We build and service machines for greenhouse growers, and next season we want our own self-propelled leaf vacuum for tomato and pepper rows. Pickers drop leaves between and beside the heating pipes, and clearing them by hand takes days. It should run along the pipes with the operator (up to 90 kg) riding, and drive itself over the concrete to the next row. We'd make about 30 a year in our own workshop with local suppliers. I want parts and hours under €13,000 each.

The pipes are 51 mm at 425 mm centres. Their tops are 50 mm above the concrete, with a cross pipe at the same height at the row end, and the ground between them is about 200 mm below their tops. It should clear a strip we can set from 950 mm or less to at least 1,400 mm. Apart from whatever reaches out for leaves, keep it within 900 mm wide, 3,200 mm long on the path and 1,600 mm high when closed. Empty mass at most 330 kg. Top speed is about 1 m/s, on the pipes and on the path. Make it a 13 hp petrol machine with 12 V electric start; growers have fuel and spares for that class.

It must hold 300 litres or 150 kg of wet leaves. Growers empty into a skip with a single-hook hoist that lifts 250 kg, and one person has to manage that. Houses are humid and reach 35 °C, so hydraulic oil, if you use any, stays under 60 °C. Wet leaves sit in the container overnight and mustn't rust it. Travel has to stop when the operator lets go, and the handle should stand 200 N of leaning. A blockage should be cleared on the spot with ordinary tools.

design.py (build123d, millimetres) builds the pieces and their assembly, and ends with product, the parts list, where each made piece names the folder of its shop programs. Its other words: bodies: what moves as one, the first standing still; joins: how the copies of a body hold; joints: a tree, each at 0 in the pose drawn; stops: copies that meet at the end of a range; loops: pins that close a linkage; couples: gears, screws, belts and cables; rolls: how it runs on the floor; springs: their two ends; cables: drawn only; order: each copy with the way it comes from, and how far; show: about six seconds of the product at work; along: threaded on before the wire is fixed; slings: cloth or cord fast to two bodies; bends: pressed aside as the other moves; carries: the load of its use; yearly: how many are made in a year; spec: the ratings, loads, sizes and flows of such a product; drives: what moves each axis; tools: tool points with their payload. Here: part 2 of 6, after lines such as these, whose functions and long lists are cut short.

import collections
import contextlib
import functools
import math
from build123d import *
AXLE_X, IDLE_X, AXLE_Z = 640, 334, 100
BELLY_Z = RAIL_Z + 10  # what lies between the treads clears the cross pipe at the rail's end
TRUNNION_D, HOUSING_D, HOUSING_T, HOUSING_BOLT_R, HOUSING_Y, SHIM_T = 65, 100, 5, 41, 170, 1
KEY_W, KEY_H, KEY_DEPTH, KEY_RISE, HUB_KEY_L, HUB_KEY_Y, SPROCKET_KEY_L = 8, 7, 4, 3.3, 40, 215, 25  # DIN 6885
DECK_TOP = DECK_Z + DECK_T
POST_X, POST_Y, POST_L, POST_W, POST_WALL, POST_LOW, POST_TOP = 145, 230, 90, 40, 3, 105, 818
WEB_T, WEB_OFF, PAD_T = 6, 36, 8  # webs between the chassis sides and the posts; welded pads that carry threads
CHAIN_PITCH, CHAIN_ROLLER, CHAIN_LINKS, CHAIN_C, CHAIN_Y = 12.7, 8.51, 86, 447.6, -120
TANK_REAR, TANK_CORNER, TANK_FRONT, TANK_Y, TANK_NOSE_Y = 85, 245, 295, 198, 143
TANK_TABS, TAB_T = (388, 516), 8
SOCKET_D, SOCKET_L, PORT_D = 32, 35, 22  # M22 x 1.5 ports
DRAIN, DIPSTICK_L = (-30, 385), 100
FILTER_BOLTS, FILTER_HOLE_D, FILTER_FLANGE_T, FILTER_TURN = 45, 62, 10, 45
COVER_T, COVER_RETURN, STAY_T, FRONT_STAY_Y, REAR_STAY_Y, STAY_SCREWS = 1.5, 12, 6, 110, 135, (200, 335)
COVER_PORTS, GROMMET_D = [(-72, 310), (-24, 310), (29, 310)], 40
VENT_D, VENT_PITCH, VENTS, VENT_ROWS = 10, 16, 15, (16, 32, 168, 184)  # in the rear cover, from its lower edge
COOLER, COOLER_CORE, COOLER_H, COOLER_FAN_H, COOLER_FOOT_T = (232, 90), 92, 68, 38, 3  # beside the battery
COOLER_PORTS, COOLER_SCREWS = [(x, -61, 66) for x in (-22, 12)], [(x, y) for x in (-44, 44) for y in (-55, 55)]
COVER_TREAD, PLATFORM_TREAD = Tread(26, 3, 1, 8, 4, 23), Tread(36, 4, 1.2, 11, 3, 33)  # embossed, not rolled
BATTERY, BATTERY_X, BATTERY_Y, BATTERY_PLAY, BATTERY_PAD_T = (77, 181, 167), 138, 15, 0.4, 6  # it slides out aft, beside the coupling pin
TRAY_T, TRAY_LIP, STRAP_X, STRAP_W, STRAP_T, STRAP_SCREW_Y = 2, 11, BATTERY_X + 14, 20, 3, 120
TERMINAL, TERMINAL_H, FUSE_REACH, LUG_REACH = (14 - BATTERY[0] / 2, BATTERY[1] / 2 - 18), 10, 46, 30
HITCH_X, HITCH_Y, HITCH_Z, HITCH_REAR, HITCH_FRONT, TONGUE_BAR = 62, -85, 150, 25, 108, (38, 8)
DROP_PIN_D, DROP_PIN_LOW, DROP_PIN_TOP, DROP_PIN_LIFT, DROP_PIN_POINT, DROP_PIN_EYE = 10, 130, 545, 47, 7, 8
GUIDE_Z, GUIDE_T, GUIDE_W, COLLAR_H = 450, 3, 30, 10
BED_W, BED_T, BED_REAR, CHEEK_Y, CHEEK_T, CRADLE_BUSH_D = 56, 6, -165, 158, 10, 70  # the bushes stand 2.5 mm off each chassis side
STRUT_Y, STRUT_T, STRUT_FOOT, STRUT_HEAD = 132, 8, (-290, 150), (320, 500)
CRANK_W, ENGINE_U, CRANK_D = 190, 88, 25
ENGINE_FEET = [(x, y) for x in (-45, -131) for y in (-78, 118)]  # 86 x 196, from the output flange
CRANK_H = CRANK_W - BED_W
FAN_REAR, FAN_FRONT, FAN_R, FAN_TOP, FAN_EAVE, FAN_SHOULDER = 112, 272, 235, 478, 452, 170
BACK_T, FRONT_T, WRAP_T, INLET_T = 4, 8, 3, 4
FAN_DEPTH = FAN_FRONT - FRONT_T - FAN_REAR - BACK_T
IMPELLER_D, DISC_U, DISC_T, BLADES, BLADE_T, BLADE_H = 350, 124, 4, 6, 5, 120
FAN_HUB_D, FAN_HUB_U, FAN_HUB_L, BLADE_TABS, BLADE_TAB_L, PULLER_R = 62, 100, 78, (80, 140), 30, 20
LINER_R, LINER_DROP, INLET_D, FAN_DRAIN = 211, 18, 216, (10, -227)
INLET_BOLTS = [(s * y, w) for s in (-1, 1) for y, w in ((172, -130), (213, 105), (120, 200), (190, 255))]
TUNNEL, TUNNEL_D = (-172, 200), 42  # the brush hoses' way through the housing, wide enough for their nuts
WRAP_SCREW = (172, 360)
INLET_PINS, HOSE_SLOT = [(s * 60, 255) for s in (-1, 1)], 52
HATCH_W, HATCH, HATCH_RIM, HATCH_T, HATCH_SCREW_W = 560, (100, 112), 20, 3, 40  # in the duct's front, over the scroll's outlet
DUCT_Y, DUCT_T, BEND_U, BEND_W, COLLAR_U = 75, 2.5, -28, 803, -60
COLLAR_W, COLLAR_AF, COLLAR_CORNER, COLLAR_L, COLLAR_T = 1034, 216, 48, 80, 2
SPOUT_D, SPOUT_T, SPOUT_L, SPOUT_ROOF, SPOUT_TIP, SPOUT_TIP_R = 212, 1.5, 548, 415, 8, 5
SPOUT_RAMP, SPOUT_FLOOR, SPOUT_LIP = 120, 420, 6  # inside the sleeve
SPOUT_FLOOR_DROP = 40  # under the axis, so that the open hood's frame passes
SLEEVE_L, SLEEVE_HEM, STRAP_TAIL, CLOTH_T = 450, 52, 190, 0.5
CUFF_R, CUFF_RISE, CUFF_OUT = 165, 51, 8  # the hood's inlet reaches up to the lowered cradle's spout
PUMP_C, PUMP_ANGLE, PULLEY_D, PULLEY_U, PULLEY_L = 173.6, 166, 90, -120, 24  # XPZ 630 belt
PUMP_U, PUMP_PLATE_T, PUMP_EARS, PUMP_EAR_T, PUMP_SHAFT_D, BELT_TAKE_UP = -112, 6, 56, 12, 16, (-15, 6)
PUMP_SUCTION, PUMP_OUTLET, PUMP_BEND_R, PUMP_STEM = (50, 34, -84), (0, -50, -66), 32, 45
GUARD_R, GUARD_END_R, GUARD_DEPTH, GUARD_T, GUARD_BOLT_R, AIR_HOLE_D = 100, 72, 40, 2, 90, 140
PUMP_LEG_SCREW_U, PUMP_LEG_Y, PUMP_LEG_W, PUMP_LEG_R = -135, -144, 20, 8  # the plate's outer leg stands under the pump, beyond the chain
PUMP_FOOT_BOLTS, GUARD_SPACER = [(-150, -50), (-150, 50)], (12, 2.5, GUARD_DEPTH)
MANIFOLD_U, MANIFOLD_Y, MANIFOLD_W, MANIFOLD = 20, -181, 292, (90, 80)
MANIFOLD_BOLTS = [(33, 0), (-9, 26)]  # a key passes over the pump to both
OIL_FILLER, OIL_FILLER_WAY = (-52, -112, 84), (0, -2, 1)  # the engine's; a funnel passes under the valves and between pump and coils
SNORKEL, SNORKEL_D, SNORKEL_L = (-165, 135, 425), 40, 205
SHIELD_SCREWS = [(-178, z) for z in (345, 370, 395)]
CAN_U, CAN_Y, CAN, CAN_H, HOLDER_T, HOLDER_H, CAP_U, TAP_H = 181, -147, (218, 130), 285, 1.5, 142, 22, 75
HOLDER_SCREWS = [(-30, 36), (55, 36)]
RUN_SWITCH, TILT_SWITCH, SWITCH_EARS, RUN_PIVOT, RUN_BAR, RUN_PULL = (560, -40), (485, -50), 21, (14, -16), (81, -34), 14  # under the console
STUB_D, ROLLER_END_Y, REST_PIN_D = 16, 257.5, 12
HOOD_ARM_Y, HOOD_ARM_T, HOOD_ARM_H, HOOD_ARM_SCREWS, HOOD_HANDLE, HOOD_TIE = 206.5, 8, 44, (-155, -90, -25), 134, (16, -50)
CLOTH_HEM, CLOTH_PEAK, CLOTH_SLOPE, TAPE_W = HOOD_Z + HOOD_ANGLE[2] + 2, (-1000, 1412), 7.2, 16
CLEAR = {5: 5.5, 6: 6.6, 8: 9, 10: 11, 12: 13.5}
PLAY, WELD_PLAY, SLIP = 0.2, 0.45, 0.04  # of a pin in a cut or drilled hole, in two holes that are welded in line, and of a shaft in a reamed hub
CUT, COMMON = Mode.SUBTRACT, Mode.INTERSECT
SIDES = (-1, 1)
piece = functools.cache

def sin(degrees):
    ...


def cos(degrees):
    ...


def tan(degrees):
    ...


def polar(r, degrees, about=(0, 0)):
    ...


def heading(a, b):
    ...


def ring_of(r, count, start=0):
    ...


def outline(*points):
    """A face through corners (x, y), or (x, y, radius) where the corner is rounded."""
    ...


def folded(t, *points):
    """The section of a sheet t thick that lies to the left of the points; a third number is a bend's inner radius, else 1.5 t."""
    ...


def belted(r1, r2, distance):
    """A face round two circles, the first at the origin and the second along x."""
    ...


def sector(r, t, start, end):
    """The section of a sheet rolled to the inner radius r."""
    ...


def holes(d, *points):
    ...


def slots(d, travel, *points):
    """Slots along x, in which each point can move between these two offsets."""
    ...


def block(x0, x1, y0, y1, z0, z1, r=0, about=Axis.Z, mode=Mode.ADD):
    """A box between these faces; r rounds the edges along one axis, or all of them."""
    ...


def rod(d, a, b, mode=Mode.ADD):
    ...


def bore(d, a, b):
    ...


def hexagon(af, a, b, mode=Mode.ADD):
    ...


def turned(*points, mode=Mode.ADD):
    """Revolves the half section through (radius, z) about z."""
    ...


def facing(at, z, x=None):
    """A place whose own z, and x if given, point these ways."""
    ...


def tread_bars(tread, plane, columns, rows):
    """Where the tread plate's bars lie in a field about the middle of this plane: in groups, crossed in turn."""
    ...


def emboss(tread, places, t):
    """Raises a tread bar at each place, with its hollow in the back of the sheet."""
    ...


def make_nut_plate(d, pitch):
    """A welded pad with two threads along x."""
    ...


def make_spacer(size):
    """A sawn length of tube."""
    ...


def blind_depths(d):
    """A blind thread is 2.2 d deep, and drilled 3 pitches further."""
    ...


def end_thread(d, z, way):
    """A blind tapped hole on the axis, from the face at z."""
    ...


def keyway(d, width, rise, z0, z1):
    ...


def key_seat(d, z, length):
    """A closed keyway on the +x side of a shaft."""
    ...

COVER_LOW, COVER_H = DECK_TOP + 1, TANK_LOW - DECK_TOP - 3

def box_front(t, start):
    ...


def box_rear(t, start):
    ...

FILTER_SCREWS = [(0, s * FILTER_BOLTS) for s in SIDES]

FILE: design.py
@piece
def make_tank_socket():
    with BuildPart() as socket:
        turned((PORT_D / 2, 0), (SOCKET_D / 2, 0), (SOCKET_D / 2, SOCKET_L - 1), (SOCKET_D / 2 - 1, SOCKET_L), (PORT_D / 2, SOCKET_L))
    return socket.part


@piece
def make_spring_boss():
    with BuildPart() as boss:
        turned((4, 0), (10, 0), (10, HOOD_ARM_Y - TANK_Y - 0.5), (9.5, HOOD_ARM_Y - TANK_Y), (4, HOOD_ARM_Y - TANK_Y))
    return boss.part


@piece
def make_tank_tab():
    with BuildPart() as tab:
        with BuildSketch():
            add(outline((TANK_Y - POST_Y, -16), (14, -16, 8), (14, 16, 8), (TANK_Y - POST_Y, 16)))
            holes(CLEAR[8], (0, 0))
        extrude(amount=TAB_T)
    return tab.part


@piece
def make_strut_lug():
    back = TANK_FRONT - STRUT_HEAD[0]
    with BuildPart() as lug:
        with BuildSketch(Plane.XZ):
            add(outline((back, -70), (back + 5, -70), (back + 8, -13, 5), (40, -13, 13), (back + 4, 32), (back, 32)))
            holes(8 + PLAY, (0, 0))
        extrude(amount=-STRUT_T)
    return lug.part


GUIDE_H = DROP_PIN_LIFT + COLLAR_H + 2 * GUIDE_T
GUIDE_PATH = [(x, 0, z) for x, z in ((-15, GUIDE_T / 2), (TANK_REAR - HITCH_X - GUIDE_T / 2, GUIDE_T / 2),
                                     (TANK_REAR - HITCH_X - GUIDE_T / 2, GUIDE_H - GUIDE_T / 2), (-15, GUIDE_H - GUIDE_T / 2))]


@piece
def make_pin_guide():
    reach, high = TANK_REAR - HITCH_X, GUIDE_H
    with BuildPart() as guide:
        with BuildSketch(Plane.XZ):
            add(folded(GUIDE_T, (-15, 0), (reach, 0), (reach, high), (-15, high)))
        extrude(amount=GUIDE_W / 2, both=True)
        bore(DROP_PIN_D + 0.5, (0, 0, 0), (0, 0, high))
    return guide.part


@piece
def make_drop_pin():
    """A wire from the hood lifts it and holds it up, so the container is free whenever the hood is open."""
    r, length = DROP_PIN_D / 2, DROP_PIN_TOP - DROP_PIN_LOW
    with BuildPart() as pin:
        turned((0, 0), (1, 0), (r, DROP_PIN_POINT), (r, length - 1), (r - 1, length), (0, length))
        bore(3, (-r, 0, length - DROP_PIN_EYE), (r, 0, length - DROP_PIN_EYE))
    return pin.part


@piece
def make_shaft_collar():
    with BuildPart() as collar:
        turned((DROP_PIN_D / 2, 0), (10, 0), (10, COLLAR_H), (DROP_PIN_D / 2, COLLAR_H))
        bore(5, (0, 0, COLLAR_H / 2), (-10, 0, COLLAR_H / 2))
    return collar.part


@piece
def make_breather_cap():
    with BuildPart() as cap:
        rod(PORT_D, (0, 0, -12), (0, 0, 0))
        rod(5, (0, 0, -DIPSTICK_L), (0, 0, -12))
        turned((0, 0), (21, 0), (21, 30), (15, 38), (0, 38))
        for x, y in ring_of(23, 8):
            bore(8, (x, y, 8), (x, y, 38))
    return cap.part


@piece
def make_drain_plug():
    with BuildPart() as plug:
        turned((0, -14), (PORT_D / 2, -14), (PORT_D / 2, 0), (13.5, 0), (13.5, 4), (0, 4))
        hexagon(10, (0, 0, -4), (0, 0, 4), CUT)
    return plug.part


@piece
def make_elbow():
    with BuildPart() as elbow:
        rod(PORT_D, (0, 0, -12), (0, 0, 0))
        hexagon(27, (0, 0, 0), (0, 0, 8))
        block(-10, 12, -10, 10, 8, 34, r=4, about=Axis.Y)
        hexagon(24, (12, 0, 24), (30, 0, 24))
        bore(15, (0, 0, -12), (0, 0, 30))
        bore(15, (0, 0, 24), (30, 0, 24))
    return elbow.part


@piece
def make_return_filter():
    with BuildPart() as part:
        with BuildSketch():
            add(belted(37, 10, FILTER_BOLTS).rotate(Axis.Z, 90))
            mirror(about=Plane.XZ)
            holes(CLEAR[6], *FILTER_SCREWS)
        extrude(amount=8)
        turned((0, -110), (30, -110, 10), (30, 0), (34, 8), (34, 44), (37, 44), (37, 52), (14, 58), (0, 58))
        hexagon(27, (25, 0, 26), (56, 0, 26))
    return part.part


def front_cover_bars():
    z, corner, nose = COVER_H / 2, Vector(TANK_CORNER, TANK_Y), Vector(TANK_FRONT, TANK_NOSE_Y)
    bars = tread_bars(COVER_TREAD, Plane((TANK_FRONT, 0, z - 38), (0, 1, 0), (1, 0, 0)), 7, 3)
    for s in SIDES:
        middle, way = (corner + nose) / 2, nose - corner
        bars += tread_bars(COVER_TREAD, Plane((middle.X, s * middle.Y, z), (way.X, s * way.Y, 0), (-way.Y, s * way.X, 0)), 2, 7)
        bars += tread_bars(COVER_TREAD, Plane((TANK_CORNER - 40, s * TANK_Y, z), (1, 0, 0), (0, s, 0)), 2, 7)
    return bars


def rear_cover_bars():
    return tread_bars(COVER_TREAD, Plane((TANK_REAR, 0, COVER_H / 2), (0, 1, 0), (-1, 0, 0)), 15, 4)


@piece
def make_front_cover(bars=True):
    with BuildPart() as cover:
        with BuildSketch():
            add(box_front(COVER_T, TANK_REAR + COVER_RETURN + 1))
        extrude(amount=COVER_H)
        with BuildSketch(Plane.YZ.offset(TANK_FRONT)):
            with Locations(*[(s * FRONT_STAY_Y, z - COVER_LOW) for s in SIDES for z in STAY_SCREWS]):
                Circle(CLEAR[6] / 2)
            with Locations(*[(y, z - COVER_LOW) for y, z in COVER_PORTS]):
                Circle(GROMMET_D / 2)
        extrude(amount=-COVER_T, mode=CUT)
        if bars:
            emboss(COVER_TREAD, front_cover_bars(), COVER_T)
    return cover.part


@piece
def make_rear_cover(bars=True):
    """The battery's door: unscrewed, it comes back by its short returns and slides out sideways. The cooler draws its air through the vents, past the battery."""
    with BuildPart() as cover:
        with BuildSketch():
            add(box_rear(COVER_T, TANK_REAR + COVER_RETURN))
        extrude(amount=COVER_H)
        with BuildSketch(Plane.YZ.offset(TANK_REAR)):
            with Locations(*[(s * REAR_STAY_Y, z - COVER_LOW) for s in SIDES for z in STAY_SCREWS]):
                Circle(CLEAR[6] / 2)
            with Locations(*[(0, z) for z in VENT_ROWS]), GridLocations(VENT_PITCH, 0, VENTS, 1):
                Circle(VENT_D / 2)
        extrude(amount=COVER_T, mode=CUT)
        if bars:
            emboss(COVER_TREAD, rear_cover_bars(), COVER_T)
    return cover.part


@piece
def make_cover_stay():
    high = STAY_SCREWS[1] - DECK_TOP + 15
    with BuildPart() as stay:
        with BuildSketch(Plane.YZ):
            add(outline((-14, 0), (14, 0), (14, high, 6), (-14, high, 6)))
            holes(6, *[(0, z - DECK_TOP) for z in STAY_SCREWS])
        extrude(amount=STAY_T / 2, both=True)
    return stay.part


@piece
def make_oil_cooler():
    """Its fan blows down through the core and the deck; both ports stand on one header."""
    a = COOLER_CORE / 2
    with BuildPart() as cooler:
        block(-a - 4, a + 4, -a - 26, a + 16, 0, COOLER_FOOT_T, r=6)
        block(-a, a, -a, a, 0, COOLER_H + COOLER_FAN_H, r=4)
        block(-35, 35, -a - 26, a + 12, 0, 50, r=5, about=Axis.X)
        for x, y, top in COOLER_PORTS:
            hexagon(19, (x, y, 48), (x, y, top))
        for x, y in COOLER_SCREWS:
            bore(CLEAR[5], (x, y, 0), (x, y, COOLER_FOOT_T))
        top = COOLER_H + COOLER_FAN_H
        turned((20, COOLER_H), (a - 2, COOLER_H), (a - 2, top - 2), (20, top - 2), mode=CUT)
        for r in range(21, 44, 6):  # finger guard
            turned((r, top - 2), (r + 4, top - 2), (r + 4, top), (r, top), mode=CUT)
        block(-a + 1, a - 1, -1, 1, top - 2, top)
        for k in range(-5, 6):  # air ways
            block(8 * k - 3, 8 * k + 3, 3 - a, a - 3, 0, COOLER_H, mode=CUT)
    return cooler.part


@piece
def make_battery():
    x, y, z = BATTERY[0] / 2, BATTERY[1] / 2, BATTERY[2]
    with BuildPart() as battery:
        block(-x, x, -y, y, 0, z, r=4, about=None)
        for s in SIDES:
            a, b = TERMINAL[0], s * TERMINAL[1]
            rod(14, (a, b, z), (a, b, z + TERMINAL_H))
            bore(5, (a, b, z), (a, b, z + TERMINAL_H))
    return battery.part


@piece
def make_battery_fuse():
    with BuildPart() as fuse:
        block(-5, 18, -5, 5, 0, 2, r=4)
        block(16, FUSE_REACH, -10, 10, -8, 12, r=3, about=Axis.X)
        bore(CLEAR[5], (0, 0, 0), (0, 0, 2))
    return fuse.part


@piece
def make_cable_lug():
    with BuildPart() as lug:
        block(-5, 14, -5, 5, 0, 2, r=4)
        rod(8, (12, 0, 3), (LUG_REACH, 0, 3))
        bore(CLEAR[5], (0, 0, 0), (0, 0, 2))
    return lug.part


@piece
def make_terminal_boot():
    """It is stretched over the post and its bolt; the lug leaves through the slit."""
    with BuildPart() as boot:
        turned((6.85, -TERMINAL_H), (9, -TERMINAL_H), (9, 8, 3), (0, 8), (0, 6), (6.85, 6))
        block(0, 9, -5.1, 5.1, -TERMINAL_H, 2.1, mode=CUT)
    return boot.part


@piece
def make_battery_tray():
    x = BATTERY[0] / 2 + BATTERY_PLAY + TRAY_T
    with BuildPart() as tray:
        with BuildSketch(Plane.XZ):
            add(folded(TRAY_T, (-x, TRAY_LIP), (-x, 0), (x, 0), (x, TRAY_LIP)))
        extrude(amount=75, both=True)
    return tray.part


@piece
def make_battery_pad():
    with BuildPart() as pad:
        with BuildSketch():
            RectangleRounded(STRAP_W, BATTERY[1] - 30, 3)
        extrude(amount=BATTERY_PAD_T)
    return pad.part


STRAP_Y, STRAP_H = (BATTERY[1] + STRAP_T) / 2 + BATTERY_PLAY, TRAY_T + BATTERY[2] + BATTERY_PAD_T - 1  # it squeezes the pad
STRAP_RIGHT = [(-STRAP_SCREW_Y - 12, STRAP_T / 2), (-STRAP_Y, STRAP_T / 2), (-STRAP_Y, STRAP_H + STRAP_T / 2)]
STRAP_PATH = [(0, y, z) for y, z in STRAP_RIGHT] + [(0, -y, z) for y, z in STRAP_RIGHT[::-1]]


@piece
def make_battery_strap():
    y, z, end = STRAP_Y - STRAP_T / 2, STRAP_H, STRAP_PATH[-1][1]
    with BuildPart() as strap:
        with BuildSketch(Plane.YZ):
            add(folded(STRAP_T, (-end, 0), (-y, 0), (-y, z), (y, z), (y, 0), (end, 0)))
        extrude(amount=STRAP_W / 2, both=True)
        for s in SIDES:
            bore(CLEAR[5], (0, s * STRAP_SCREW_Y, 0), (0, s * STRAP_SCREW_Y, STRAP_T))
    return strap.part


# ---------------------------------------------------------------- cradle and fan

BED_LOW = BED_W - BED_T


@piece
def make_cradle_cheek(seat=CRADLE_BUSH_D):
    """The bushes' seats are bored H7, in line, after welding."""
    r = AXLE_Z - BELLY_Z
    with BuildPart() as cheek:
        with BuildSketch(Plane.XZ):
            add(outline((BED_REAR + 10, BED_LOW), (BED_REAR + 10, BED_LOW - 10), (-r, 20, 20), (-r, -r, r), (12, -r, r), (FAN_REAR, 25), (FAN_REAR, BED_LOW)))
            holes(seat, (0, 0))
        extrude(amount=CHEEK_T / 2, both=True)
    return cheek.part


@piece
def make_cradle_bush():
    r, seat = TRUNNION_D / 2 + 0.05, CRADLE_BUSH_D / 2 + 0.05  # pressed in by 0.1
    with BuildPart() as bush:
        turned((r, -12), (seat - 0.5, -12), (seat, -11), (seat, 0), (39, 0), (39, 2.5), (r, 2.5))
    return bush.part


@piece
def make_engine_bed():
    y = CHEEK_Y - 3
    with BuildPart() as bed:
        with BuildSketch():
            add(outline((BED_REAR, y, 6), (BED_REAR, CHAIN_Y + 14, 6), (10, CHAIN_Y + 14, 12), (10, CHAIN_Y - 14, 12),  # the chain's way
                        (BED_REAR, CHAIN_Y - 14, 6), (BED_REAR, -y, 6), (FAN_REAR, -y), (FAN_REAR, y)))
            holes(CLEAR[10], *[(ENGINE_U + x, y) for x, y in ENGINE_FEET])
            holes(CLEAR[8], *PUMP_FOOT_BOLTS)
            holes(6, (PUMP_LEG_SCREW_U, PUMP_LEG_Y))
        extrude(amount=BED_T)
    return bed.part


@piece
def make_strut_arm():
    """Its front end braces the fan's back plate on the left."""
    u, w = STRUT_FOOT
    with BuildPart() as arm:
        with BuildSketch(Plane.XZ):
            add(outline((FAN_REAR, BED_W), (FAN_REAR, 200), (FAN_REAR - 8, 200), (FAN_REAR - 28, 166, 30), (BED_REAR, BED_W + 50, 60), (u - 9, w + 18, 12), (u - 20, w - 6, 12), (BED_REAR, BED_W)))
            holes(8 + PLAY, STRUT_FOOT)
            holes(46, *[(ENGINE_U + x, BED_W + 32) for x, y in ENGINE_FEET if y > 0])  # a spanner reaches the engine's nuts
        extrude(amount=-STRUT_T)
    return arm.part


@piece
def make_bed_gusset():
    """It braces the fan's back plate on the right, through the valves' pad."""
    with BuildPart() as gusset:
        with BuildSketch(Plane.XZ):
            add(outline((-20, BED_W), (FAN_REAR - PAD_T, BED_W), (FAN_REAR - PAD_T, BED_W + 48), (-20, BED_W + 8, 4)))
        extrude(amount=STRUT_T / 2, both=True)
    return gusset.part


def fan_outline():
    """The housing seen along the crankshaft, which is its origin."""
    top, eave = FAN_TOP - CRANK_W, FAN_EAVE - CRANK_W
    return outline((-FAN_R, -FAN_R, FAN_R), (FAN_R, -FAN_R, FAN_R), (FAN_R, eave, 7.5), (FAN_SHOULDER, top, 7.5), (-FAN_SHOULDER, top, 7.5), (-FAN_R, eave, 7.5))


MANIFOLD_HOLES = [(MANIFOLD_Y + y, MANIFOLD_W - CRANK_W + w) for y, w in MANIFOLD_BOLTS]


@piece
def make_fan_back():
    with BuildPart() as back:
        with BuildSketch(Plane.YZ):
            add(fan_outline())
            holes(FAN_HUB_D + 4, (0, 0))
            holes(8, FAN_DRAIN)
            holes(TUNNEL_D + PLAY, TUNNEL)
        extrude(amount=BACK_T)
    return back.part


@piece
def make_valve_pad():
    inner, low, top = MANIFOLD_Y + MANIFOLD[0] / 2, BED_W + 2 - CRANK_W, MANIFOLD_W + MANIFOLD[1] / 2 - CRANK_W
    with BuildPart() as pad:
        with BuildSketch(Plane.YZ):
            add(outline((inner, low, 4), (inner, top, 4), (9 - FAN_R, top, 4), (9 - FAN_R, -45, 60), (-184, low, 8)))
            holes(6, *MANIFOLD_HOLES)
        extrude(amount=-PAD_T)
    return pad.part


@piece
def make_fan_front():
    with BuildPart() as front:
        with BuildSketch(Plane.YZ):
            add(fan_outline())
            holes(IMPELLER_D + 6, (0, 0))
            holes(TUNNEL_D + PLAY, TUNNEL)
            holes(8, *INLET_BOLTS)
            holes(REST_PIN_D + PLAY, *INLET_PINS)
        extrude(amount=FRONT_T)
    return front.part


HOLDER_HOLES = [(CAN_U + u, CAN_Y + y) for u, y in HOLDER_SCREWS]
FAN_MIDDLE = FAN_REAR + BACK_T + FAN_DEPTH / 2


@piece
def make_fan_wrap(right):
    """Half the wrap, drawn on the left; the right one is turned round and has the can holder's holes and a screw."""
    top, eave = FAN_TOP - CRANK_W, FAN_EAVE - CRANK_W
    with BuildPart() as wrap:
        with BuildSketch(Plane.YZ):
            add(folded(WRAP_T, (0, -FAN_R), (FAN_R, -FAN_R, FAN_R - WRAP_T), (FAN_R, eave), (FAN_SHOULDER, top), (DUCT_Y - DUCT_T, top)))
        extrude(amount=FAN_DEPTH / 2, both=True)
        for u, y in HOLDER_HOLES if right else []:
            bore(CLEAR[6], (FAN_MIDDLE - u, -y, top), (FAN_MIDDLE - u, -y, top - WRAP_T))
        if right:
            u, w = FAN_MIDDLE - WRAP_SCREW[0], WRAP_SCREW[1] - CRANK_W
            bore(5, (u, FAN_R, w), (u, FAN_R - WRAP_T, w))
    return wrap.part


def make_fan_wrap_right():
    return make_fan_wrap(True)


def make_fan_wrap_left():
    return make_fan_wrap(False)


def make_holder_pad():
    return make_nut_plate(6, math.dist(*HOLDER_SCREWS))


TONGUE_ANGLE = 90 + math.degrees(math.asin((DUCT_Y - DUCT_T) / LINER_R))
TONGUE_W = CRANK_W - LINER_DROP + LINER_R * sin(TONGUE_ANGLE)


@piece
def make_scroll_liner():
    with BuildPart() as liner:
        with BuildSketch(Plane.YZ):
            add(sector(LINER_R, WRAP_T, TONGUE_ANGLE, 270))
        extrude(amount=FAN_DEPTH / 2, both=True)
    return liner.part


@piece
def make_scroll_tongue():
    with BuildPart() as tongue:
        with BuildSketch(Plane.XZ):
            Rectangle(FAN_DEPTH, FAN_TOP - WRAP_T - TONGUE_W, align=(Align.CENTER, Align.MIN))
        extrude(amount=WRAP_T / 2, both=True)
    return tongue.part


@piece
def make_hose_tunnel():
    with BuildPart() as tunnel:
        with BuildSketch(Plane.YZ):
            Circle(TUNNEL_D / 2)
            Circle(TUNNEL_D / 2 - 2, mode=CUT)
        extrude(amount=FAN_FRONT - FAN_REAR)
    return tunnel.part


BEND_IN, BEND_OUT, DUCT_LOW, DUCT_END = FAN_REAR - BEND_U, FAN_FRONT - BEND_U, FAN_TOP - BEND_W, COLLAR_U - BEND_U


@piece
def make_duct_cheek():
    """The duct's pieces have their origin in the middle of its bend."""
    with BuildPart() as cheek:
        with BuildSketch(Plane.XZ):
            add(outline((BEND_IN, DUCT_LOW), (BEND_OUT, DUCT_LOW), (BEND_OUT, BEND_OUT, BEND_OUT), (DUCT_END, BEND_OUT), (DUCT_END, BEND_IN), (BEND_IN, BEND_IN, BEND_IN)))
        extrude(amount=DUCT_T / 2, both=True)
    return cheek.part


@piece
def make_duct_wall(reach, hatch=False):
    with BuildPart() as wall:
        with BuildSketch(Plane.XZ):
            add(folded(DUCT_T, (reach, DUCT_LOW), (reach, reach, reach - DUCT_T), (DUCT_END, reach)))
        extrude(amount=DUCT_Y - DUCT_T, both=True)
        if hatch:
            with BuildSketch(Plane.YZ.offset(reach)):
                with Locations((0, HATCH_W - BEND_W)):
                    RectangleRounded(*HATCH, 12)
            extrude(amount=-DUCT_T, mode=CUT)
    return wall.part


def make_duct_outer_wall():
    return make_duct_wall(BEND_OUT, hatch=True)


def make_duct_inner_wall():
    return make_duct_wall(BEND_IN + DUCT_T)


HATCH_SCREWS = [(a * (HATCH[0] + HATCH_RIM) / 2, b * HATCH_SCREW_W) for a in SIDES for b in SIDES]


@piece
def make_hatch_frame():
    with BuildPart() as frame:
        with BuildSketch():
            RectangleRounded(HATCH[0] + 2 * HATCH_RIM, HATCH[1] + 2 * HATCH_RIM, 12)
            RectangleRounded(*HATCH, 12, mode=CUT)
            holes(6, *HATCH_SCREWS)
        extrude(amount=PAD_T)
    return frame.part


@piece
def make_hatch_cover():
    """With it off and the engine stopped, an arm reaches the scroll and the blades, 140 mm below. It takes a spanner to open it."""
    with BuildPart() as cover:
        with BuildSketch():
            RectangleRounded(HATCH[0] + 2 * HATCH_RIM, HATCH[1] + 2 * HATCH_RIM, 12)
            holes(CLEAR[6], *HATCH_SCREWS)
        extrude(amount=HATCH_T)
    return cover.part


def collar_corners(radius):
    a, b = COLLAR_AF / 2, COLLAR_AF / 2 - COLLAR_CORNER
    return [(a, b, radius), (b, a, radius), (-b, a, radius), (-a, b, radius)]


@piece
def make_collar_half():
    with BuildPart() as half:
        with BuildSketch(Plane.YZ):
            add(folded(COLLAR_T, (COLLAR_AF / 2, 0), *collar_corners(3), (-COLLAR_AF / 2, 0)))
        extrude(amount=COLLAR_L / 2, both=True)
    return half.part


def collar_outline():
    return outline(*collar_corners(5), *[(-y, -z, r) for y, z, r in collar_corners(5)])


@piece
def make_collar_front():
    with BuildPart() as plate:
        with BuildSketch(Plane.YZ):
            add(collar_outline())
            with Locations((0, BEND_W + (BEND_IN + BEND_OUT) / 2 - COLLAR_W)):
                RectangleRounded(2 * (DUCT_Y - DUCT_T), BEND_OUT - BEND_IN - 2 * DUCT_T, 12, mode=CUT)
        extrude(amount=-COLLAR_T)
    return plate.part


@piece
def make_collar_rear():
    with BuildPart() as plate:
        with BuildSketch(Plane.YZ):
            add(collar_outline())
            Circle(SPOUT_MOUTH, mode=CUT)
        extrude(amount=COLLAR_T)
    return plate.part


SPOUT_MOUTH = SPOUT_D / 2 - SPOUT_LIP
RAMP_ANGLE = heading((0, -SPOUT_MOUTH), (SPOUT_RAMP, -SPOUT_FLOOR_DROP))
SPOUT_BROW = (1 - SPOUT_ROOF, SPOUT_D / 2 + 1)
DEFLECTOR_ANGLE = heading((-SPOUT_L, SPOUT_TIP), SPOUT_BROW)
DEFLECTOR_X = -SPOUT_L - (SPOUT_TIP - 1.5 * SPOUT_T) / tan(DEFLECTOR_ANGLE)  # where its plane meets the axis; it lies just inside the cut


@piece
def make_spout():
    """A ramp and a flat floor shut its underside."""
    r, edge = SPOUT_D / 2, -SPOUT_FLOOR_DROP - 4
    with BuildPart() as spout:
        with BuildSketch(Plane.YZ):
            add(sector(r - SPOUT_T, SPOUT_T, -89.9, 269.9))
        extrude(amount=-SPOUT_L - 1)
        bottom = spout.faces().filter_by(GeomType.CYLINDER).sort_by(SortBy.AREA)[-1]
        side = Plane.XZ.offset(-r - 1) * outline((0, -r - 1), (0, r + 1), SPOUT_BROW, (-SPOUT_L, SPOUT_TIP, SPOUT_TIP_R), (-SLEEVE_L - 20, -5),
                                                 (-SPOUT_FLOOR, edge), (-SPOUT_RAMP - 5, edge), (-55, -r - 1))
        skin = bottom.intersect(Solid.extrude(side, (0, -SPOUT_D - 2, 0))).faces()[0]
        thicken(skin, -SPOUT_T, mode=Mode.REPLACE)
    return spout.part


@piece
def make_spout_ramp():
    """Its underside lies in a plane through the spout's axis, from which x runs down the slope."""
    r, sunk = SPOUT_D / 2 - SPOUT_T - 0.1, SPOUT_T * cos(RAMP_ANGLE)
    top, foot = ((drop + sunk) / sin(RAMP_ANGLE) for drop in (SPOUT_FLOOR_DROP, SPOUT_MOUTH - 0.5))
    with BuildPart() as ramp:
        with BuildSketch():
            Ellipse(r / sin(RAMP_ANGLE), r)
            add(outline((top, -r), (foot, -r), (foot, r), (top, r)), mode=COMMON)
        extrude(amount=SPOUT_T)
    return ramp.part


@piece
def make_spout_floor():
    half = math.sqrt((SPOUT_D / 2 - SPOUT_T) ** 2 - (SPOUT_FLOOR_DROP + SPOUT_T) ** 2)
    start = -SPOUT_RAMP - SPOUT_T * sin(RAMP_ANGLE)
    with BuildPart() as floor:
        with BuildSketch():
            add(outline((start, -half), (start, half), (-SPOUT_FLOOR, half), (-SPOUT_FLOOR, -half)))
        extrude(amount=-SPOUT_T)
    return floor.part


@piece
def make_spout_deflector():
    """It shuts the spout's slanted top and turns the stream 37 degrees down, through a mouth as wide as the duct: with the cradle
    down by 17 to 20 degrees the leaves fly through the middle of the hood's inlet, and the cloth lies on its back. x runs up the slope."""
    r = SPOUT_D / 2 - SPOUT_T - 0.1
    long, lip = r / sin(DEFLECTOR_ANGLE), (SPOUT_TIP + SPOUT_TIP_R) / sin(DEFLECTOR_ANGLE)
    with BuildPart() as deflector:
        with BuildSketch():
            Ellipse(long, r)
            add(outline((lip, -SPOUT_D), (long + 1, -SPOUT_D), (long + 1, SPOUT_D), (lip, SPOUT_D)), mode=COMMON)
        extrude(amount=-SPOUT_T)
    return deflector.part


@piece
def make_sleeve():
    """It reaches into the hood, turns out and comes back as a cuff: 660 mm of cloth below and 800 above, of which the lowered cradle draws out 600 and 630."""
    with BuildPart() as sleeve:
        with BuildSketch(Plane.YZ):
            add(sector(SPOUT_D / 2, CLOTH_T, -89.9, 269.9))
        extrude(amount=-SLEEVE_L)
    return sleeve.part


@piece
def make_sleeve_hem():
    """A band that is stitched round the sleeve behind the strap."""
    with BuildPart() as hem:
        with BuildSketch(Plane.YZ.offset(TAPE_W - SLEEVE_HEM)):
            add(sector(SPOUT_D / 2 + CLOTH_T, CLOTH_T, -89.9, 269.9))
        extrude(amount=-TAPE_W)
    return hem.part


@piece
def make_sleeve_fold():
    with BuildPart() as fold:
        with BuildSketch(Plane.YZ.offset(-SLEEVE_L)):
            with Locations((0, CUFF_RISE)):
                Circle(CUFF_R + CLOTH_T)
            Circle(SPOUT_D / 2 + PLAY, mode=CUT)
        extrude(amount=-CLOTH_T)
    return fold.part


@piece
def make_sleeve_strap():
    r = SPOUT_D / 2 + CLOTH_T / 2  # drawn tight into the cloth
    with BuildPart() as strap:
        turned((r, 0), (r + 1.2, 0), (r + 1.2, 25), (r, 25))
        block(r + 0.6, r + 9, -16, 16, -2, 27, r=3)
        block(r + 4, r + 5.2, -STRAP_TAIL, -16, 0, 25)
    return strap.part


PULLER_HOLES = ring_of(PULLER_R, 2, 60)


@piece
def make_impeller_hub():
    """Its origin seats on the crankshaft's shoulder; the disc sits against its collar. Two M6 threads in its face take a puller."""
    r, seat, inside = FAN_HUB_D / 2, DISC_U - FAN_HUB_U, CRANK_D / 2
    with BuildPart() as hub:
        turned((inside + 0.5, 0), (r - 1, 0), (r, 1), (r, seat), (r - 3, seat), (r - 3, FAN_HUB_L - 1), (r - 4, FAN_HUB_L), (inside, FAN_HUB_L), (inside, 0.5))
        keyway(CRANK_D, 7, KEY_RISE, 0, FAN_HUB_L)
        for x, y in PULLER_HOLES:
            for d, deep in zip((6, 5), blind_depths(6)):
                bore(d, (x, y, FAN_HUB_L), (x, y, FAN_HUB_L - deep))
    return hub.part


@piece
def make_impeller_disc():
    with BuildPart() as disc:
        with BuildSketch():
            Circle(IMPELLER_D / 2)
            holes(FAN_HUB_D - 6 + PLAY, (0, 0))
            for r in BLADE_TABS:
                with PolarLocations(r, BLADES, 30):
                    Rectangle(BLADE_TAB_L + PLAY, BLADE_T + PLAY, mode=CUT)
        extrude(amount=DISC_T)
    return disc.part

@piece
def make_impeller_blade():
    root, tip = FAN_HUB_D / 2 - 3, IMPELLER_D / 2
    with BuildPart() as blade:
        with BuildSketch(Plane.XZ):
            add(outline((root, 0), (tip, 0), (tip, BLADE_H, 12), (115, BLADE_H, 20), (root, FAN_HUB_U + FAN_HUB_L - 1 - DISC_U - DISC_T)))
            with Locations(*[(r, -DISC_T / 2) for r in BLADE_TABS]):
                Rectangle(BLADE_TAB_L, DISC_T)
        extrude(amount=BLADE_T / 2, both=True)
    return blade.part


# ---------------------------------------------------------------- engine: its origin lies under the output flange, on the feet

CRANK_FRONT = FAN_HUB_U + FAN_HUB_L - 2 - ENGINE_U
FLYWHEEL, FLYWHEEL_PILOT, FLYWHEEL_SCREWS = -170, 32, ring_of(31, 3, 60)  # the face on which the starter cup sat
STUB_FLANGE, STUB_BOSS, STUB_RECESS, STUB_KEY_L = (80, 8), (45, 26), 15, 18
STUB_SEAT = ENGINE_U + FLYWHEEL - PULLEY_U
STUB_L = STUB_SEAT + PULLEY_L - 1
STUB_KEYWAY = (CRANK_D, (STUB_SEAT + STUB_L) / 2, STUB_KEY_L)
CYLINDER = Plane((-70, 0, CRANK_H), (1, 0, 0), (0, cos(25), sin(25)))
STARTER, SOLENOID = (-28, -88, 222), (-78, -126, 252)
MUFFLER_SIDE = Plane((-56, 245, 378), (-1, 0, 0), (0, 124, -26))
SPARK_PLUG = CYLINDER.location * facing((-22, -63, 210), (0, -1, 0), (1, 0, 0))


@piece
def make_engine_crankcase():
    with BuildPart() as case:
        block(-142, -25, -95, 131, 0, 16, r=12)
        block(-138, -12, -56, 96, 16, 120, r=10)
        rod(200, (-142, 0, CRANK_H), (-12, 0, CRANK_H))
        rod(124, (-12, 0, CRANK_H), (0, 0, CRANK_H))
        for x in (-110, -88, -66):
            block(x - 2, x + 2, -92, -50, 16, 100)
        for y, z in ring_of(103, 7, 10):
            rod(20, (-34, y, CRANK_H + z), (-12, y, CRANK_H + z))
        with BuildSketch(CYLINDER.offset(70)):
            RectangleRounded(98, 98, 20)
        extrude(amount=166)
        with BuildSketch(*[CYLINDER.offset(112 + 12 * k) for k in range(10)]):
            RectangleRounded(126, 126, 16)
        extrude(amount=4)
        with BuildSketch(CYLINDER.offset(236)):  # valve cover: rim, dome, raised field and centre bolt
            RectangleRounded(116, 120, 32)
        extrude(amount=5)
        with BuildSketch(CYLINDER.offset(241)):
            RectangleRounded(106, 110, 28)
        extrude(amount=31, taper=12)
        with BuildSketch(CYLINDER.offset(272)):
            RectangleRounded(76, 80, 16)
            holes(30, (0, 0))
        extrude(amount=4)
        rod(22, CYLINDER.offset(272).origin, CYLINDER.offset(274).origin)
        hexagon(10, CYLINDER.offset(274).origin, CYLINDER.offset(280).origin)
        block(-120, -50, -60, 0, 200, 282, r=8)  # the tank's bracket
        rod(60, (-140, *STARTER[1:]), STARTER)
        block(SOLENOID[0] - 20, SOLENOID[0] + 20, SOLENOID[1], STARTER[1], STARTER[2], SOLENOID[2] + 16, r=6)
        rod(34, (-45, 175, 250), (-45, 175, 316))  # exhaust and inlet ports
        rod(44, (-140, 205, 230), (-110, 205, 230))
        block(-64, -26, 141, 209, 286, 298, r=15)  # the exhaust's flange and its nuts
        for y in (150, 200):
            hexagon(12, (-45, y, 298), (-45, y, 305))
        block(-186, -138, 200, 248, 196, 234, r=5, about=Axis.Y)  # carburettor, float bowl and screws
        rod(44, (-163, 224, 168), (-163, 224, 196))
        for x, z in ((-176, 224), (-150, 206)):
            rod(9, (x, 248, z), (x, 252, z))
        rod(22, Vector(OIL_FILLER) - Vector(OIL_FILLER_WAY) * 30, OIL_FILLER)
        for x, y in ENGINE_FEET:
            bore(CLEAR[10], (x, y, 0), (x, y, 16))
        bore(35.1, (-142, 0, CRANK_H), (0, 0, CRANK_H))
    return case.part


@piece
def make_engine_crankshaft():
    """With the keyed output in front, and behind it the flywheel's hub, pilot and nut."""
    with BuildPart() as crank:
        rod(CRANK_D - SLIP, (0, 0, 0), (CRANK_FRONT, 0, 0))
        rod(35, (FLYWHEEL, 0, 0), (FAN_HUB_U - ENGINE_U, 0, 0))
        block(CRANK_FRONT - 62, CRANK_FRONT - 2, -3.5, 3.5, 0, CRANK_D / 2 + 3)
        bore(10, (CRANK_FRONT - 30, 0, 0), (CRANK_FRONT, 0, 0))
        rod(110, (FLYWHEEL, 0, 0), (FLYWHEEL + 22, 0, 0))
        rod(FLYWHEEL_PILOT - SLIP, (FLYWHEEL - 3, 0, 0), (FLYWHEEL, 0, 0))
        hexagon(22, (FLYWHEEL - 14, 0, 0), (FLYWHEEL - 3, 0, 0))
        for z, y in FLYWHEEL_SCREWS:
            bore(8, (FLYWHEEL, y, z), (FLYWHEEL + 16, y, z))
    return crank.part


@piece
def make_stub_shaft():
    """Bolted to the flywheel in the starter cup's place, it carries the pump's pulley and then the cup."""
    (flange, t), (boss, high), pilot, seat = STUB_FLANGE, STUB_BOSS, FLYWHEEL_PILOT / 2, (CRANK_D - SLIP) / 2
    with BuildPart() as stub:
        turned((0, STUB_RECESS), (pilot, STUB_RECESS), (pilot, 0.5), (pilot + 0.5, 0), (flange / 2 - 1, 0), (flange / 2, 1), (flange / 2, t), (boss / 2, t), (boss / 2, high - 5),
               (17.5, high), (17.5, STUB_SEAT), (seat, STUB_SEAT), (seat, STUB_L - 1), (seat - 1, STUB_L), (0, STUB_L))
        end_thread(8, STUB_L, -1)
        for x, y in FLYWHEEL_SCREWS:
            bore(CLEAR[8], (x, y, 0), (x, y, t))
        key_seat(*STUB_KEYWAY)
    return stub.part


@piece
def make_engine_blower_housing():
    with BuildPart() as housing:
        with BuildSketch(Plane.YZ.offset(-142)):
            add(outline((-126, CRANK_H - 126, 126), (70, CRANK_H - 126, 100), (165, 170, 30), (165, 268, 20), (-126, CRANK_H + 126, 120)))
        extrude(amount=-55)
        fillet(housing.edges().group_by(Axis.X)[0], 10)
        bore(40, (-200, 0, CRANK_H), (-140, 0, CRANK_H))
        bore(AIR_HOLE_D, (-200, 0, CRANK_H), (FLYWHEEL + 25, 0, CRANK_H))
    return housing.part


FUEL_TANK = (-134, -88)


@piece
def make_engine_fuel_tank():
    with BuildPart() as tank:
        for z0, z1, a, b in ((282, 327, 178, 206), (330, 412, 206, 184)):
            for z, size in ((z0, a), (z1, b)):
                with BuildSketch(Plane.XY.offset(z)):
                    with Locations(FUEL_TANK):
                        RectangleRounded(size, size + 8, 28)
            loft()
        block(FUEL_TANK[0] - 106, FUEL_TANK[0] + 106, FUEL_TANK[1] - 110, FUEL_TANK[1] + 110, 327, 330, r=31)  # its seam
        fillet(tank.edges().group_by(Axis.Z)[-1] + tank.edges().group_by(Axis.Z)[0], 14)
    return tank.part


@piece
def make_engine_fuel_cap():
    with BuildPart() as cap:
        turned((0, 0), (26, 0), (26, 6), (37, 6), (37, 24, 5), (0, 26))
        for x, y in ring_of(42, 8):
            bore(16, (x, y, 0), (x, y, 26))
    return cap.part


@piece
def make_engine_air_cleaner():
    x, y, z = SNORKEL
    with BuildPart() as cleaner:
        block(-250, -137, 92, 262, 275, z, r=14, about=None)
        block(-253, -136, 89, 262, 312, 320, r=16)
        block(-235, -140, 170, 255, 165, 290, r=10, about=None)
        block(-186, -130, 180, 260, 160, 254, mode=CUT)  # it sits on the carburettor
        block(-180, -148, 250, 259, 258, 266, r=2)  # choke lever
        rod(56, (-172, 205, z), (-172, 205, z + 2))  # the lid's washer, wing nut and stud
        block(-178, -166, 187, 223, z + 2, z + 14, r=4, about=Axis.X)
        rod(6, (-172, 205, z + 14), (-172, 205, z + 36))
        rod(SNORKEL_D - 3.2, (x, y, z - 5), (x, y, z + 30))
        bore(5, (x, y, z + 15), (x - 20, y, z + 15))
        for a, b in SHIELD_SCREWS:
            bore(5, (a, 250, b), (a, 262, b))
    return cleaner.part


@piece
def make_engine_muffler():
    with BuildPart() as muffler:
        with BuildSketch(Plane.YZ.offset(-124)):
            add(outline((45, 316, 8), (232, 316, 12), (258, 440, 12), (222, 474, 14), (45, 474, 12)))
        extrude(amount=136)
        fillet(muffler.edges().group_by(Axis.X)[0] + muffler.edges().group_by(Axis.X)[-1], 6)
        with BuildSketch(MUFFLER_SIDE):  # cooling slots
            with Locations(*[(s * 38, z) for s in SIDES for z in (-46, -32)], *[(s * 48, z) for s in SIDES for z in (10, 26, 42)]):
                SlotOverall(22, 6)
        extrude(amount=-5, mode=CUT)
        for k in range(8):
            block(-108 + 14 * k, -102 + 14 * k, 232, 260, 448, 474, mode=CUT)
        for k in range(10):
            block(2, 12, 76 + 14 * k, 82 + 14 * k, 462, 474, mode=CUT)
        for y in (100, 170):
            bore(38, (-56, y, 471), (-56, y, 474))
    return muffler.part


@piece
def make_engine_deflector():
    """A pierced flange, and a spout that turns the exhaust down and forward."""
    way = Vector(-0.45, -0.6, 0.66)
    with BuildPart() as deflector:
        rod(62, (0, 0, 0), (0, 0, 2))
        with Locations((0, 0, 2)):
            Sphere(19)
        rod(34, (0, 0, 6), Vector(0, 0, 6) + way * 36)
        block(-31, 31, -31, 31, -20, 0, mode=CUT)
        bore(31, Vector(0, 0, 6) + way * 20, Vector(0, 0, 6) + way * 37)
        for k, (x, y) in enumerate(ring_of(26, 12)):
            if k % 3:
                bore(4, (x, y, 0), (x, y, 2))
            else:
                rod(7, (x, y, 2), (x, y, 4))  # a rivet's head
    return deflector.part


@piece
def make_engine_dipstick():
    with BuildPart() as cap:
        rod(26, (0, 0, 0), (0, 0, 6))
        block(-11, 11, -2.5, 2.5, 6, 22, r=4, about=Axis.Y)
    return cap.part


@piece
def make_engine_plug_cap():
    with BuildPart() as cap:
        turned((0, 0), (11, 0), (11, 14), (8, 18), (8, 36, 4), (0, 36))
        rod(11, (0, 0, 28), (-22, 0, 28))
    return cap.part


@piece
def make_heat_shield():
    with BuildPart() as shield:
        with BuildSketch(Plane.XY.offset(295)):
            add(folded(1.5, (-192, 262), (-132, 262, 4), (-132, 205)))
        extrude(amount=130)
        with BuildSketch(Plane.XZ):
            add(outline((-192, 334, 4), (-152, 328, 3), (-146, 295, 3), (-120, 295), (-120, 425), (-142, 425, 6), (-192, 406, 4)))
        extrude(amount=-270, mode=COMMON)
        for x, z in SHIELD_SCREWS:
            bore(CLEAR[5], (x, 260, z), (x, 266, z))
    return shield.part


@piece
def make_snorkel():
    with BuildPart() as tube:
        with BuildSketch():
            Circle(SNORKEL_D / 2)
            Circle(SNORKEL_D / 2 - 1.5, mode=CUT)
        extrude(amount=SNORKEL_L)
        for z in (15, SNORKEL_L - 15):
            bore(CLEAR[5], (0, 0, z), (-SNORKEL_D, 0, z))
    return tube.part


@piece
def make_snorkel_cap():
    with BuildPart() as cap:
        turned((0, -28), (SNORKEL_D / 2 - 1.6, -28), (SNORKEL_D / 2 - 1.6, 0), (34, 0), (34, 20, 8), (0, 24))
        bore(5, (0, 0, -15), (-20, 0, -15))
    return cap.part


# ---------------------------------------------------------------- pump drive: seen along the crankshaft, which is the origin

PUMP = polar(PUMP_C, PUMP_ANGLE)
RECOIL_BOLTS = [polar(GUARD_BOLT_R, PUMP_ANGLE + a) for a in (-75, 75, 180)]
GUARD_BOLT = polar(PUMP_C + GUARD_END_R - 12, PUMP_ANGLE)
PUMP_HOLES = [(0, s * PUMP_EARS) for s in SIDES]
GUARD_U = PUMP_U - PUMP_PLATE_T
GUARD_SQUARE = math.degrees(math.acos((GUARD_R - GUARD_END_R) / PUMP_C))  # the straight runs face so far from the pump
GUARD_TAB, GUARD_SCREW_U = (14, 24, 6), 16
GUARD_SCREWS = [(polar(70, PUMP_ANGLE - GUARD_SQUARE + 90, polar(GUARD_R, PUMP_ANGLE - GUARD_SQUARE)), PUMP_ANGLE - GUARD_SQUARE),
                (polar(GUARD_END_R, PUMP_ANGLE - 30, PUMP), PUMP_ANGLE - 30)]  # on the rim, and the way they face


def guard_outline(inset=0):
    return belted(GUARD_R - inset, GUARD_END_R - inset, PUMP_C).rotate(Axis.Z, PUMP_ANGLE)


@piece
def make_pump_plate():
    with BuildPart() as plate:
        with BuildSketch(Plane.XZ):
            add(folded(PUMP_PLATE_T, (BED_REAR - 5 - PUMP_U, -CRANK_H), (0, -CRANK_H), (0, 130)))
        extrude(amount=260, both=True)
        with BuildSketch(Plane.YZ) as face:
            add(guard_outline(-3))
            with Locations((PUMP_LEG_Y, 0)):
                Rectangle(PUMP_LEG_W, CRANK_H, align=(Align.CENTER, Align.MAX))
            fillet(face.vertices().filter_by_position(Axis.Y, 1 - CRANK_H, 0).filter_by_position(Axis.X, PUMP_LEG_Y - PUMP_LEG_W, PUMP_LEG_Y + PUMP_LEG_W), PUMP_LEG_R)
            Rectangle(150, CRANK_H, align=(Align.CENTER, Align.MAX))
            holes(AIR_HOLE_D, (0, 0))
            holes(6, GUARD_BOLT, *RECOIL_BOLTS)
            with Locations(Location(PUMP, PUMP_ANGLE)):  # slots, to fit and tighten the belt; they hold the bolts' square necks
                slots(30.5, BELT_TAKE_UP, (0, 0))
                with Locations(*[(sum(BELT_TAKE_UP) / 2, y) for _, y in PUMP_HOLES]):
                    RectangleRounded(BELT_TAKE_UP[1] - BELT_TAKE_UP[0] + 10, 8.4, 1, mode=CUT)
        extrude(amount=-80, mode=COMMON)
        for d, (u, y) in [(8, at) for at in PUMP_FOOT_BOLTS] + [(6, (PUMP_LEG_SCREW_U, PUMP_LEG_Y))]:
            bore(CLEAR[d], (u - PUMP_U, y, -CRANK_H), (u - PUMP_U, y, PUMP_PLATE_T - CRANK_H))
    return plate.part


@piece
def make_guard_rim():
    with BuildPart() as rim:
        with BuildSketch(Plane.YZ):
            add(guard_outline())
            add(guard_outline(GUARD_T), mode=CUT)
            square = PUMP_ANGLE + GUARD_SQUARE
            with Locations(Location(polar(PUMP_C / 2, square - 90, polar(GUARD_R, square)), square)):
                Rectangle(10, 0.4, mode=CUT)  # the welded seam
        extrude(amount=-GUARD_DEPTH)
        for at, way in GUARD_SCREWS:
            bore(CLEAR[5], (-GUARD_SCREW_U, *polar(1, way, at)), (-GUARD_SCREW_U, *polar(-4, way, at)))
    return rim.part


@piece
def make_guard_tab():
    wide, long, t = GUARD_TAB
    with BuildPart() as tab:
        with BuildSketch():
            add(outline((GUARD_SCREW_U, -wide / 2), (GUARD_SCREW_U, wide / 2), (GUARD_SCREW_U - long, wide / 2, 4), (GUARD_SCREW_U - long, -wide / 2, 4)))
            holes(5, (0, 0))
        extrude(amount=-t)
    return tab.part


@piece
def make_guard_cover():
    with BuildPart() as cover:
        with BuildSketch(Plane.YZ):
            add(guard_outline())
            holes(AIR_HOLE_D, (0, 0))
            holes(CLEAR[6], GUARD_BOLT, *RECOIL_BOLTS)
        extrude(amount=-GUARD_T)
    return cover.part


def make_guard_spacer():
    return make_spacer(GUARD_SPACER)


@piece
def make_recoil_starter():
    with BuildPart() as starter:
        with BuildSketch(Plane.YZ):
            Circle(GUARD_R - 1)
            holes(CLEAR[6], *RECOIL_BOLTS)
        extrude(amount=-2)
        with BuildSketch(Plane.XY):
            add(outline((-2, 0), (-2, 82), (-64, 74, 10), (-68, 0)))
        revolve(axis=Axis.X)
        with BuildSketch(Plane.XY):
            add(outline((0, 0), (0, 79), (-52, 72.5), (-52, 0)))
        revolve(axis=Axis.X, mode=CUT)
        with BuildSketch(Plane.YZ.offset(-14)):  # air slots
            with PolarLocations(78, 20):
                Rectangle(20, 8)
        extrude(amount=-32, mode=CUT)
        with BuildSketch(Plane.YZ.offset(-50)):
            with PolarLocations(50, 16):
                SlotOverall(22, 6)
        extrude(amount=-20, mode=CUT)
        rod(16, (-56, 30, 60), (-56, 48, 96))
        block(-66, -46, 18, 78, 94, 110, r=7, about=None)  # the cord's grip
    return starter.part


@piece
def make_starter_cup():
    with BuildPart() as cup:
        turned((4.2, 0), (30, 0, 3), (34, 40), (31.5, 40), (27.5, 3), (4.2, 3))
        block(CRANK_D / 2 + 0.3, CRANK_D / 2 + 3, -3.9, 3.9, -1.8, 0)  # its driving lug sits in the pulley's keyway
        for x, y in ring_of(33, 4):
            bore(14, (x, y, 26), (x, y, 40))
    return cup.part


@piece
def make_pulley(shaft, key, rise):
    r, middle = PULLEY_D / 2, PULLEY_L / 2 + 2
    groove = lambda radius: 4.25 + (radius - r) * tan(19)
    with BuildPart() as pulley:
        turned((shaft / 2, 0), (18, 0), (18, middle - 8), (r + 2, middle - 8), (r + 2, middle - groove(r + 2)), (r - 9, middle - groove(r - 9)),
               (r - 9, middle + groove(r - 9)), (r + 2, middle + groove(r + 2)), (r + 2, middle + 8), (18, middle + 8), (18, PULLEY_L), (shaft / 2, PULLEY_L))
        keyway(shaft, key, rise, 0, PULLEY_L)
    return pulley.part


@piece
def make_belt():
    r = PULLEY_D / 2
    with BuildPart() as belt:
        with BuildSketch(Plane.YZ):
            add(outline(*[(r + h, s * (4.25 + h * tan(19))) for h, s in ((2, -1), (2, 1), (-6, 1), (-6, -1))]))
        sweep(path=belted(r, r, PUMP_C).outer_wire())
    return belt.part


PUMP_BEND = (PUMP_BEND_R, PUMP_OUTLET[1])
PUMP_UP = Vector(*polar(1, PUMP_ANGLE - 90), 0)  # the cradle's W, as the pump sees it
PUMP_PRESSURE = Vector(*polar(PUMP_BEND_R, PUMP_ANGLE - 180, PUMP_BEND), PUMP_OUTLET[2]) + PUMP_UP * PUMP_STEM


@piece
def make_pump():
    """The bearing support's flange seats at z = 0, the pump lies below it, and +x points away from the crankshaft."""
    (x, y, z), (_, low, port) = PUMP_SUCTION, PUMP_OUTLET
    with BuildPart() as pump:
        with BuildSketch():
            for turn in (-90, 90):
                add(belted(30, 12, PUMP_EARS).rotate(Axis.Z, turn))
            holes(CLEAR[8], *PUMP_HOLES)
        extrude(amount=-PUMP_EAR_T)
        rod(30, (0, 0, 0), (0, 0, 4))
        rod(56, (0, 0, -PUMP_EAR_T), (0, 0, -40))  # two ball bearings take the belt's pull
        block(-30, 30, -38, 38, -54, -40, r=10)
        block(-29, 29, -36, 36, -100, -54, r=16)
        block(-30, 30, -38, 38, -114, -100, r=12)
        hexagon(19, (0, -30, port), PUMP_OUTLET)
        add(Solid.revolve(Face(Wire.make_circle(6, Plane(PUMP_OUTLET, z_dir=(0, -1, 0)))), PUMP_ANGLE, Axis((*PUMP_BEND, port), (0, 0, 1))))  # a steel bend turns the outlet up
        rod(12, PUMP_PRESSURE - PUMP_UP * PUMP_STEM, PUMP_PRESSURE)
        hexagon(19, PUMP_PRESSURE - PUMP_UP * 18, PUMP_PRESSURE)
        block(25, x + 11, -11, y - 18, z - 11, z + 11, r=4)  # suction elbow
        hexagon(27, (x, y - 18, z), PUMP_SUCTION)
        bore(20.1, (0, 0, -40), (0, 0, 4))
    return pump.part


@piece
def make_pump_shaft():
    seat = PUMP_U - PULLEY_U
    with BuildPart() as shaft:
        turned((0, -39.9), (10, -39.9), (10, seat), (PUMP_SHAFT_D / 2, seat), (PUMP_SHAFT_D / 2, seat + PULLEY_L - 1), (4, seat + PULLEY_L - 1), (4, seat + PULLEY_L + 12), (0, seat + PULLEY_L + 12))
        block(0, PUMP_SHAFT_D / 2 + 2, -2.5, 2.5, seat + 2, seat + PULLEY_L - 3)
    return shaft.part


VALVE_PORTS = [(14 + 28 * k, -32, MANIFOLD[1] / 2 + 20) for k in range(3)]  # the ends of the two travel ports and the return
BRUSH_PORTS = [(78, TUNNEL[0] - MANIFOLD_Y + s * 10.5, CRANK_W + TUNNEL[1] - MANIFOLD_W) for s in SIDES]  # their elbows face the tunnel
VALVE_INLET, COIL_X, COIL_L, COILS = (14, -62, 24), 68, 72, (-26, 0, 26)


@piece
def make_valve_block():
    long, y, z = FAN_REAR - PAD_T - MANIFOLD_U, MANIFOLD[0] / 2, MANIFOLD[1] / 2
    with BuildPart() as valves:
        block(0, long, -y, y, -z, z, r=2, about=None)
        for a, b, top in VALVE_PORTS:
            hexagon(22, (a, b, z), (a, b, top))
        for end, b, top in BRUSH_PORTS:
            hexagon(17, (end - 26, b, z), (end - 26, b, z + 14))
            rod(12, (end - 26, b, z), (end - 26, b, top))
            block(end - 34, end - 18, b - 8, b + 8, top - 10, top + 8, r=4, about=Axis.Y)
            hexagon(17, (end - 18, b, top), (end, b, top))
        end, out, high = VALVE_INLET
        hexagon(19, (end + 26, -y, high), (end + 26, -y - 7, high))
        block(end + 18, end + 34, out - 8, -y - 7, high - 8, high + 8, r=4)
        hexagon(17, (end + 18, out, high), VALVE_INLET)
        hexagon(22, (60, -y, -16), (60, -y - 14, -16))  # relief valve
        for a, b in MANIFOLD_BOLTS:
            bore(CLEAR[6], (0, a, b), (long, a, b))
        for a in COILS:
            bore(12, (COIL_X, a, -z), (COIL_X, a, 6 - z))
    return valves.part


@piece
def make_valve_coils():
    z = -MANIFOLD[1] / 2
    with BuildPart() as coils:
        block(COIL_X - 15, COIL_X + 15, -38, 38, z - 6, z, r=6)
        for y in COILS:
            rod(12, (COIL_X, y, z), (COIL_X, y, z + 6))
            rod(25, (COIL_X, y, z - 6), (COIL_X, y, z - 54))
            block(COIL_X - 9, COIL_X + 9, y - 9, y + 9, z - COIL_L, z - 54, r=2)
    return coils.part


# ---------------------------------------------------------------- water can and console


@piece
def make_holder_band():
    x, y = CAN[0] / 2 + 0.5 + HOLDER_T, CAN[1] / 2 + 0.5 + HOLDER_T
    with BuildPart() as band:
        with BuildSketch():
            add(folded(HOLDER_T, (-x, y), (-x, -y), (x, -y), (x, y)))
        extrude(amount=HOLDER_H)
        bore(24, (x, 0, TAP_H), (x - HOLDER_T, 0, TAP_H))
    return band.part


@piece
def make_holder_floor():
    y = CAN[1] / 2 + 0.5
    with BuildPart() as floor:
        with BuildSketch(Plane.YZ):
            add(folded(HOLDER_T, (2 - y, 0), (y + HOLDER_T, 0), (y + HOLDER_T, HOLDER_H)))
        extrude(amount=CAN[0] / 2 + 0.5, both=True)
        for u, v in HOLDER_SCREWS:
            bore(CLEAR[6], (u, v, 0), (u, v, HOLDER_T))
    return floor.part


@piece
def make_water_can():
    x, y, tap = CAN[0] / 2, CAN[1] / 2, TAP_H - HOLDER_T
    with BuildPart() as can:
        block(-x, x, -y, y, 0, CAN_H, r=18, about=None)
        rod(64, (CAP_U, 0, CAN_H - 5), (CAP_U, 0, CAN_H + 36))
        block(-x + 24, x - 24, -y + 22, y - 22, 0, 5, r=10, mode=CUT)  # pushed-up base
        block(2 - x, x - 2, 2 - y, y - 2, 7, CAN_H - 2, r=16, about=None, mode=CUT)
        rod(24, (x - 12, 0, tap), (x - 1, 0, tap))
        bore(12, (x - 12, 0, tap), (x, 0, tap))
        bore(58, (CAP_U, 0, CAN_H - 6), (CAP_U, 0, CAN_H + 36))
    return can.part


@piece
def make_can_cap():
    with BuildPart() as cap:
        turned((32, -22), (42, -22), (42, 12, 9), (0, 14), (0, 0), (32, 0))
        for x, y in ring_of(44, 16):
            bore(7, (x, y, -22), (x, y, 4))
        bore(1.5, (0, 0, 0), (0, 0, 14))  # vent
    return cap.part


@piece
def make_water_tap():
    with BuildPart() as tap:
        rod(12, (0, 0, -10), (0, 0, 0))
        hexagon(17, (0, 0, 0), (0, 0, 30))
        rod(7, (0, 0, 20), (24, 0, 20))
        block(-9, 9, -3, 3, 30, 40, r=2, about=Axis.Y)
        bore(4, (0, 0, -10), (0, 0, 22))
        bore(4, (0, 0, 20), (24, 0, 20))
    return tap.part


@piece
def make_water_jet():
    with BuildPart() as nozzle:
        rod(10, (0, 0, -16), (0, 0, 0))
        hexagon(14, (0, 0, 0), (0, 0, 8))
        rod(7, (0, 0, 8), (0, 0, 22))
        bore(2, (0, 0, -16), (0, 0, 22))
    return nozzle.part


SWITCH_SCREWS = [(RUN_SWITCH[0], RUN_SWITCH[1] + s * SWITCH_EARS) for s in SIDES] + [(TILT_SWITCH[0] + s * SWITCH_EARS, TILT_SWITCH[1]) for s in SIDES]
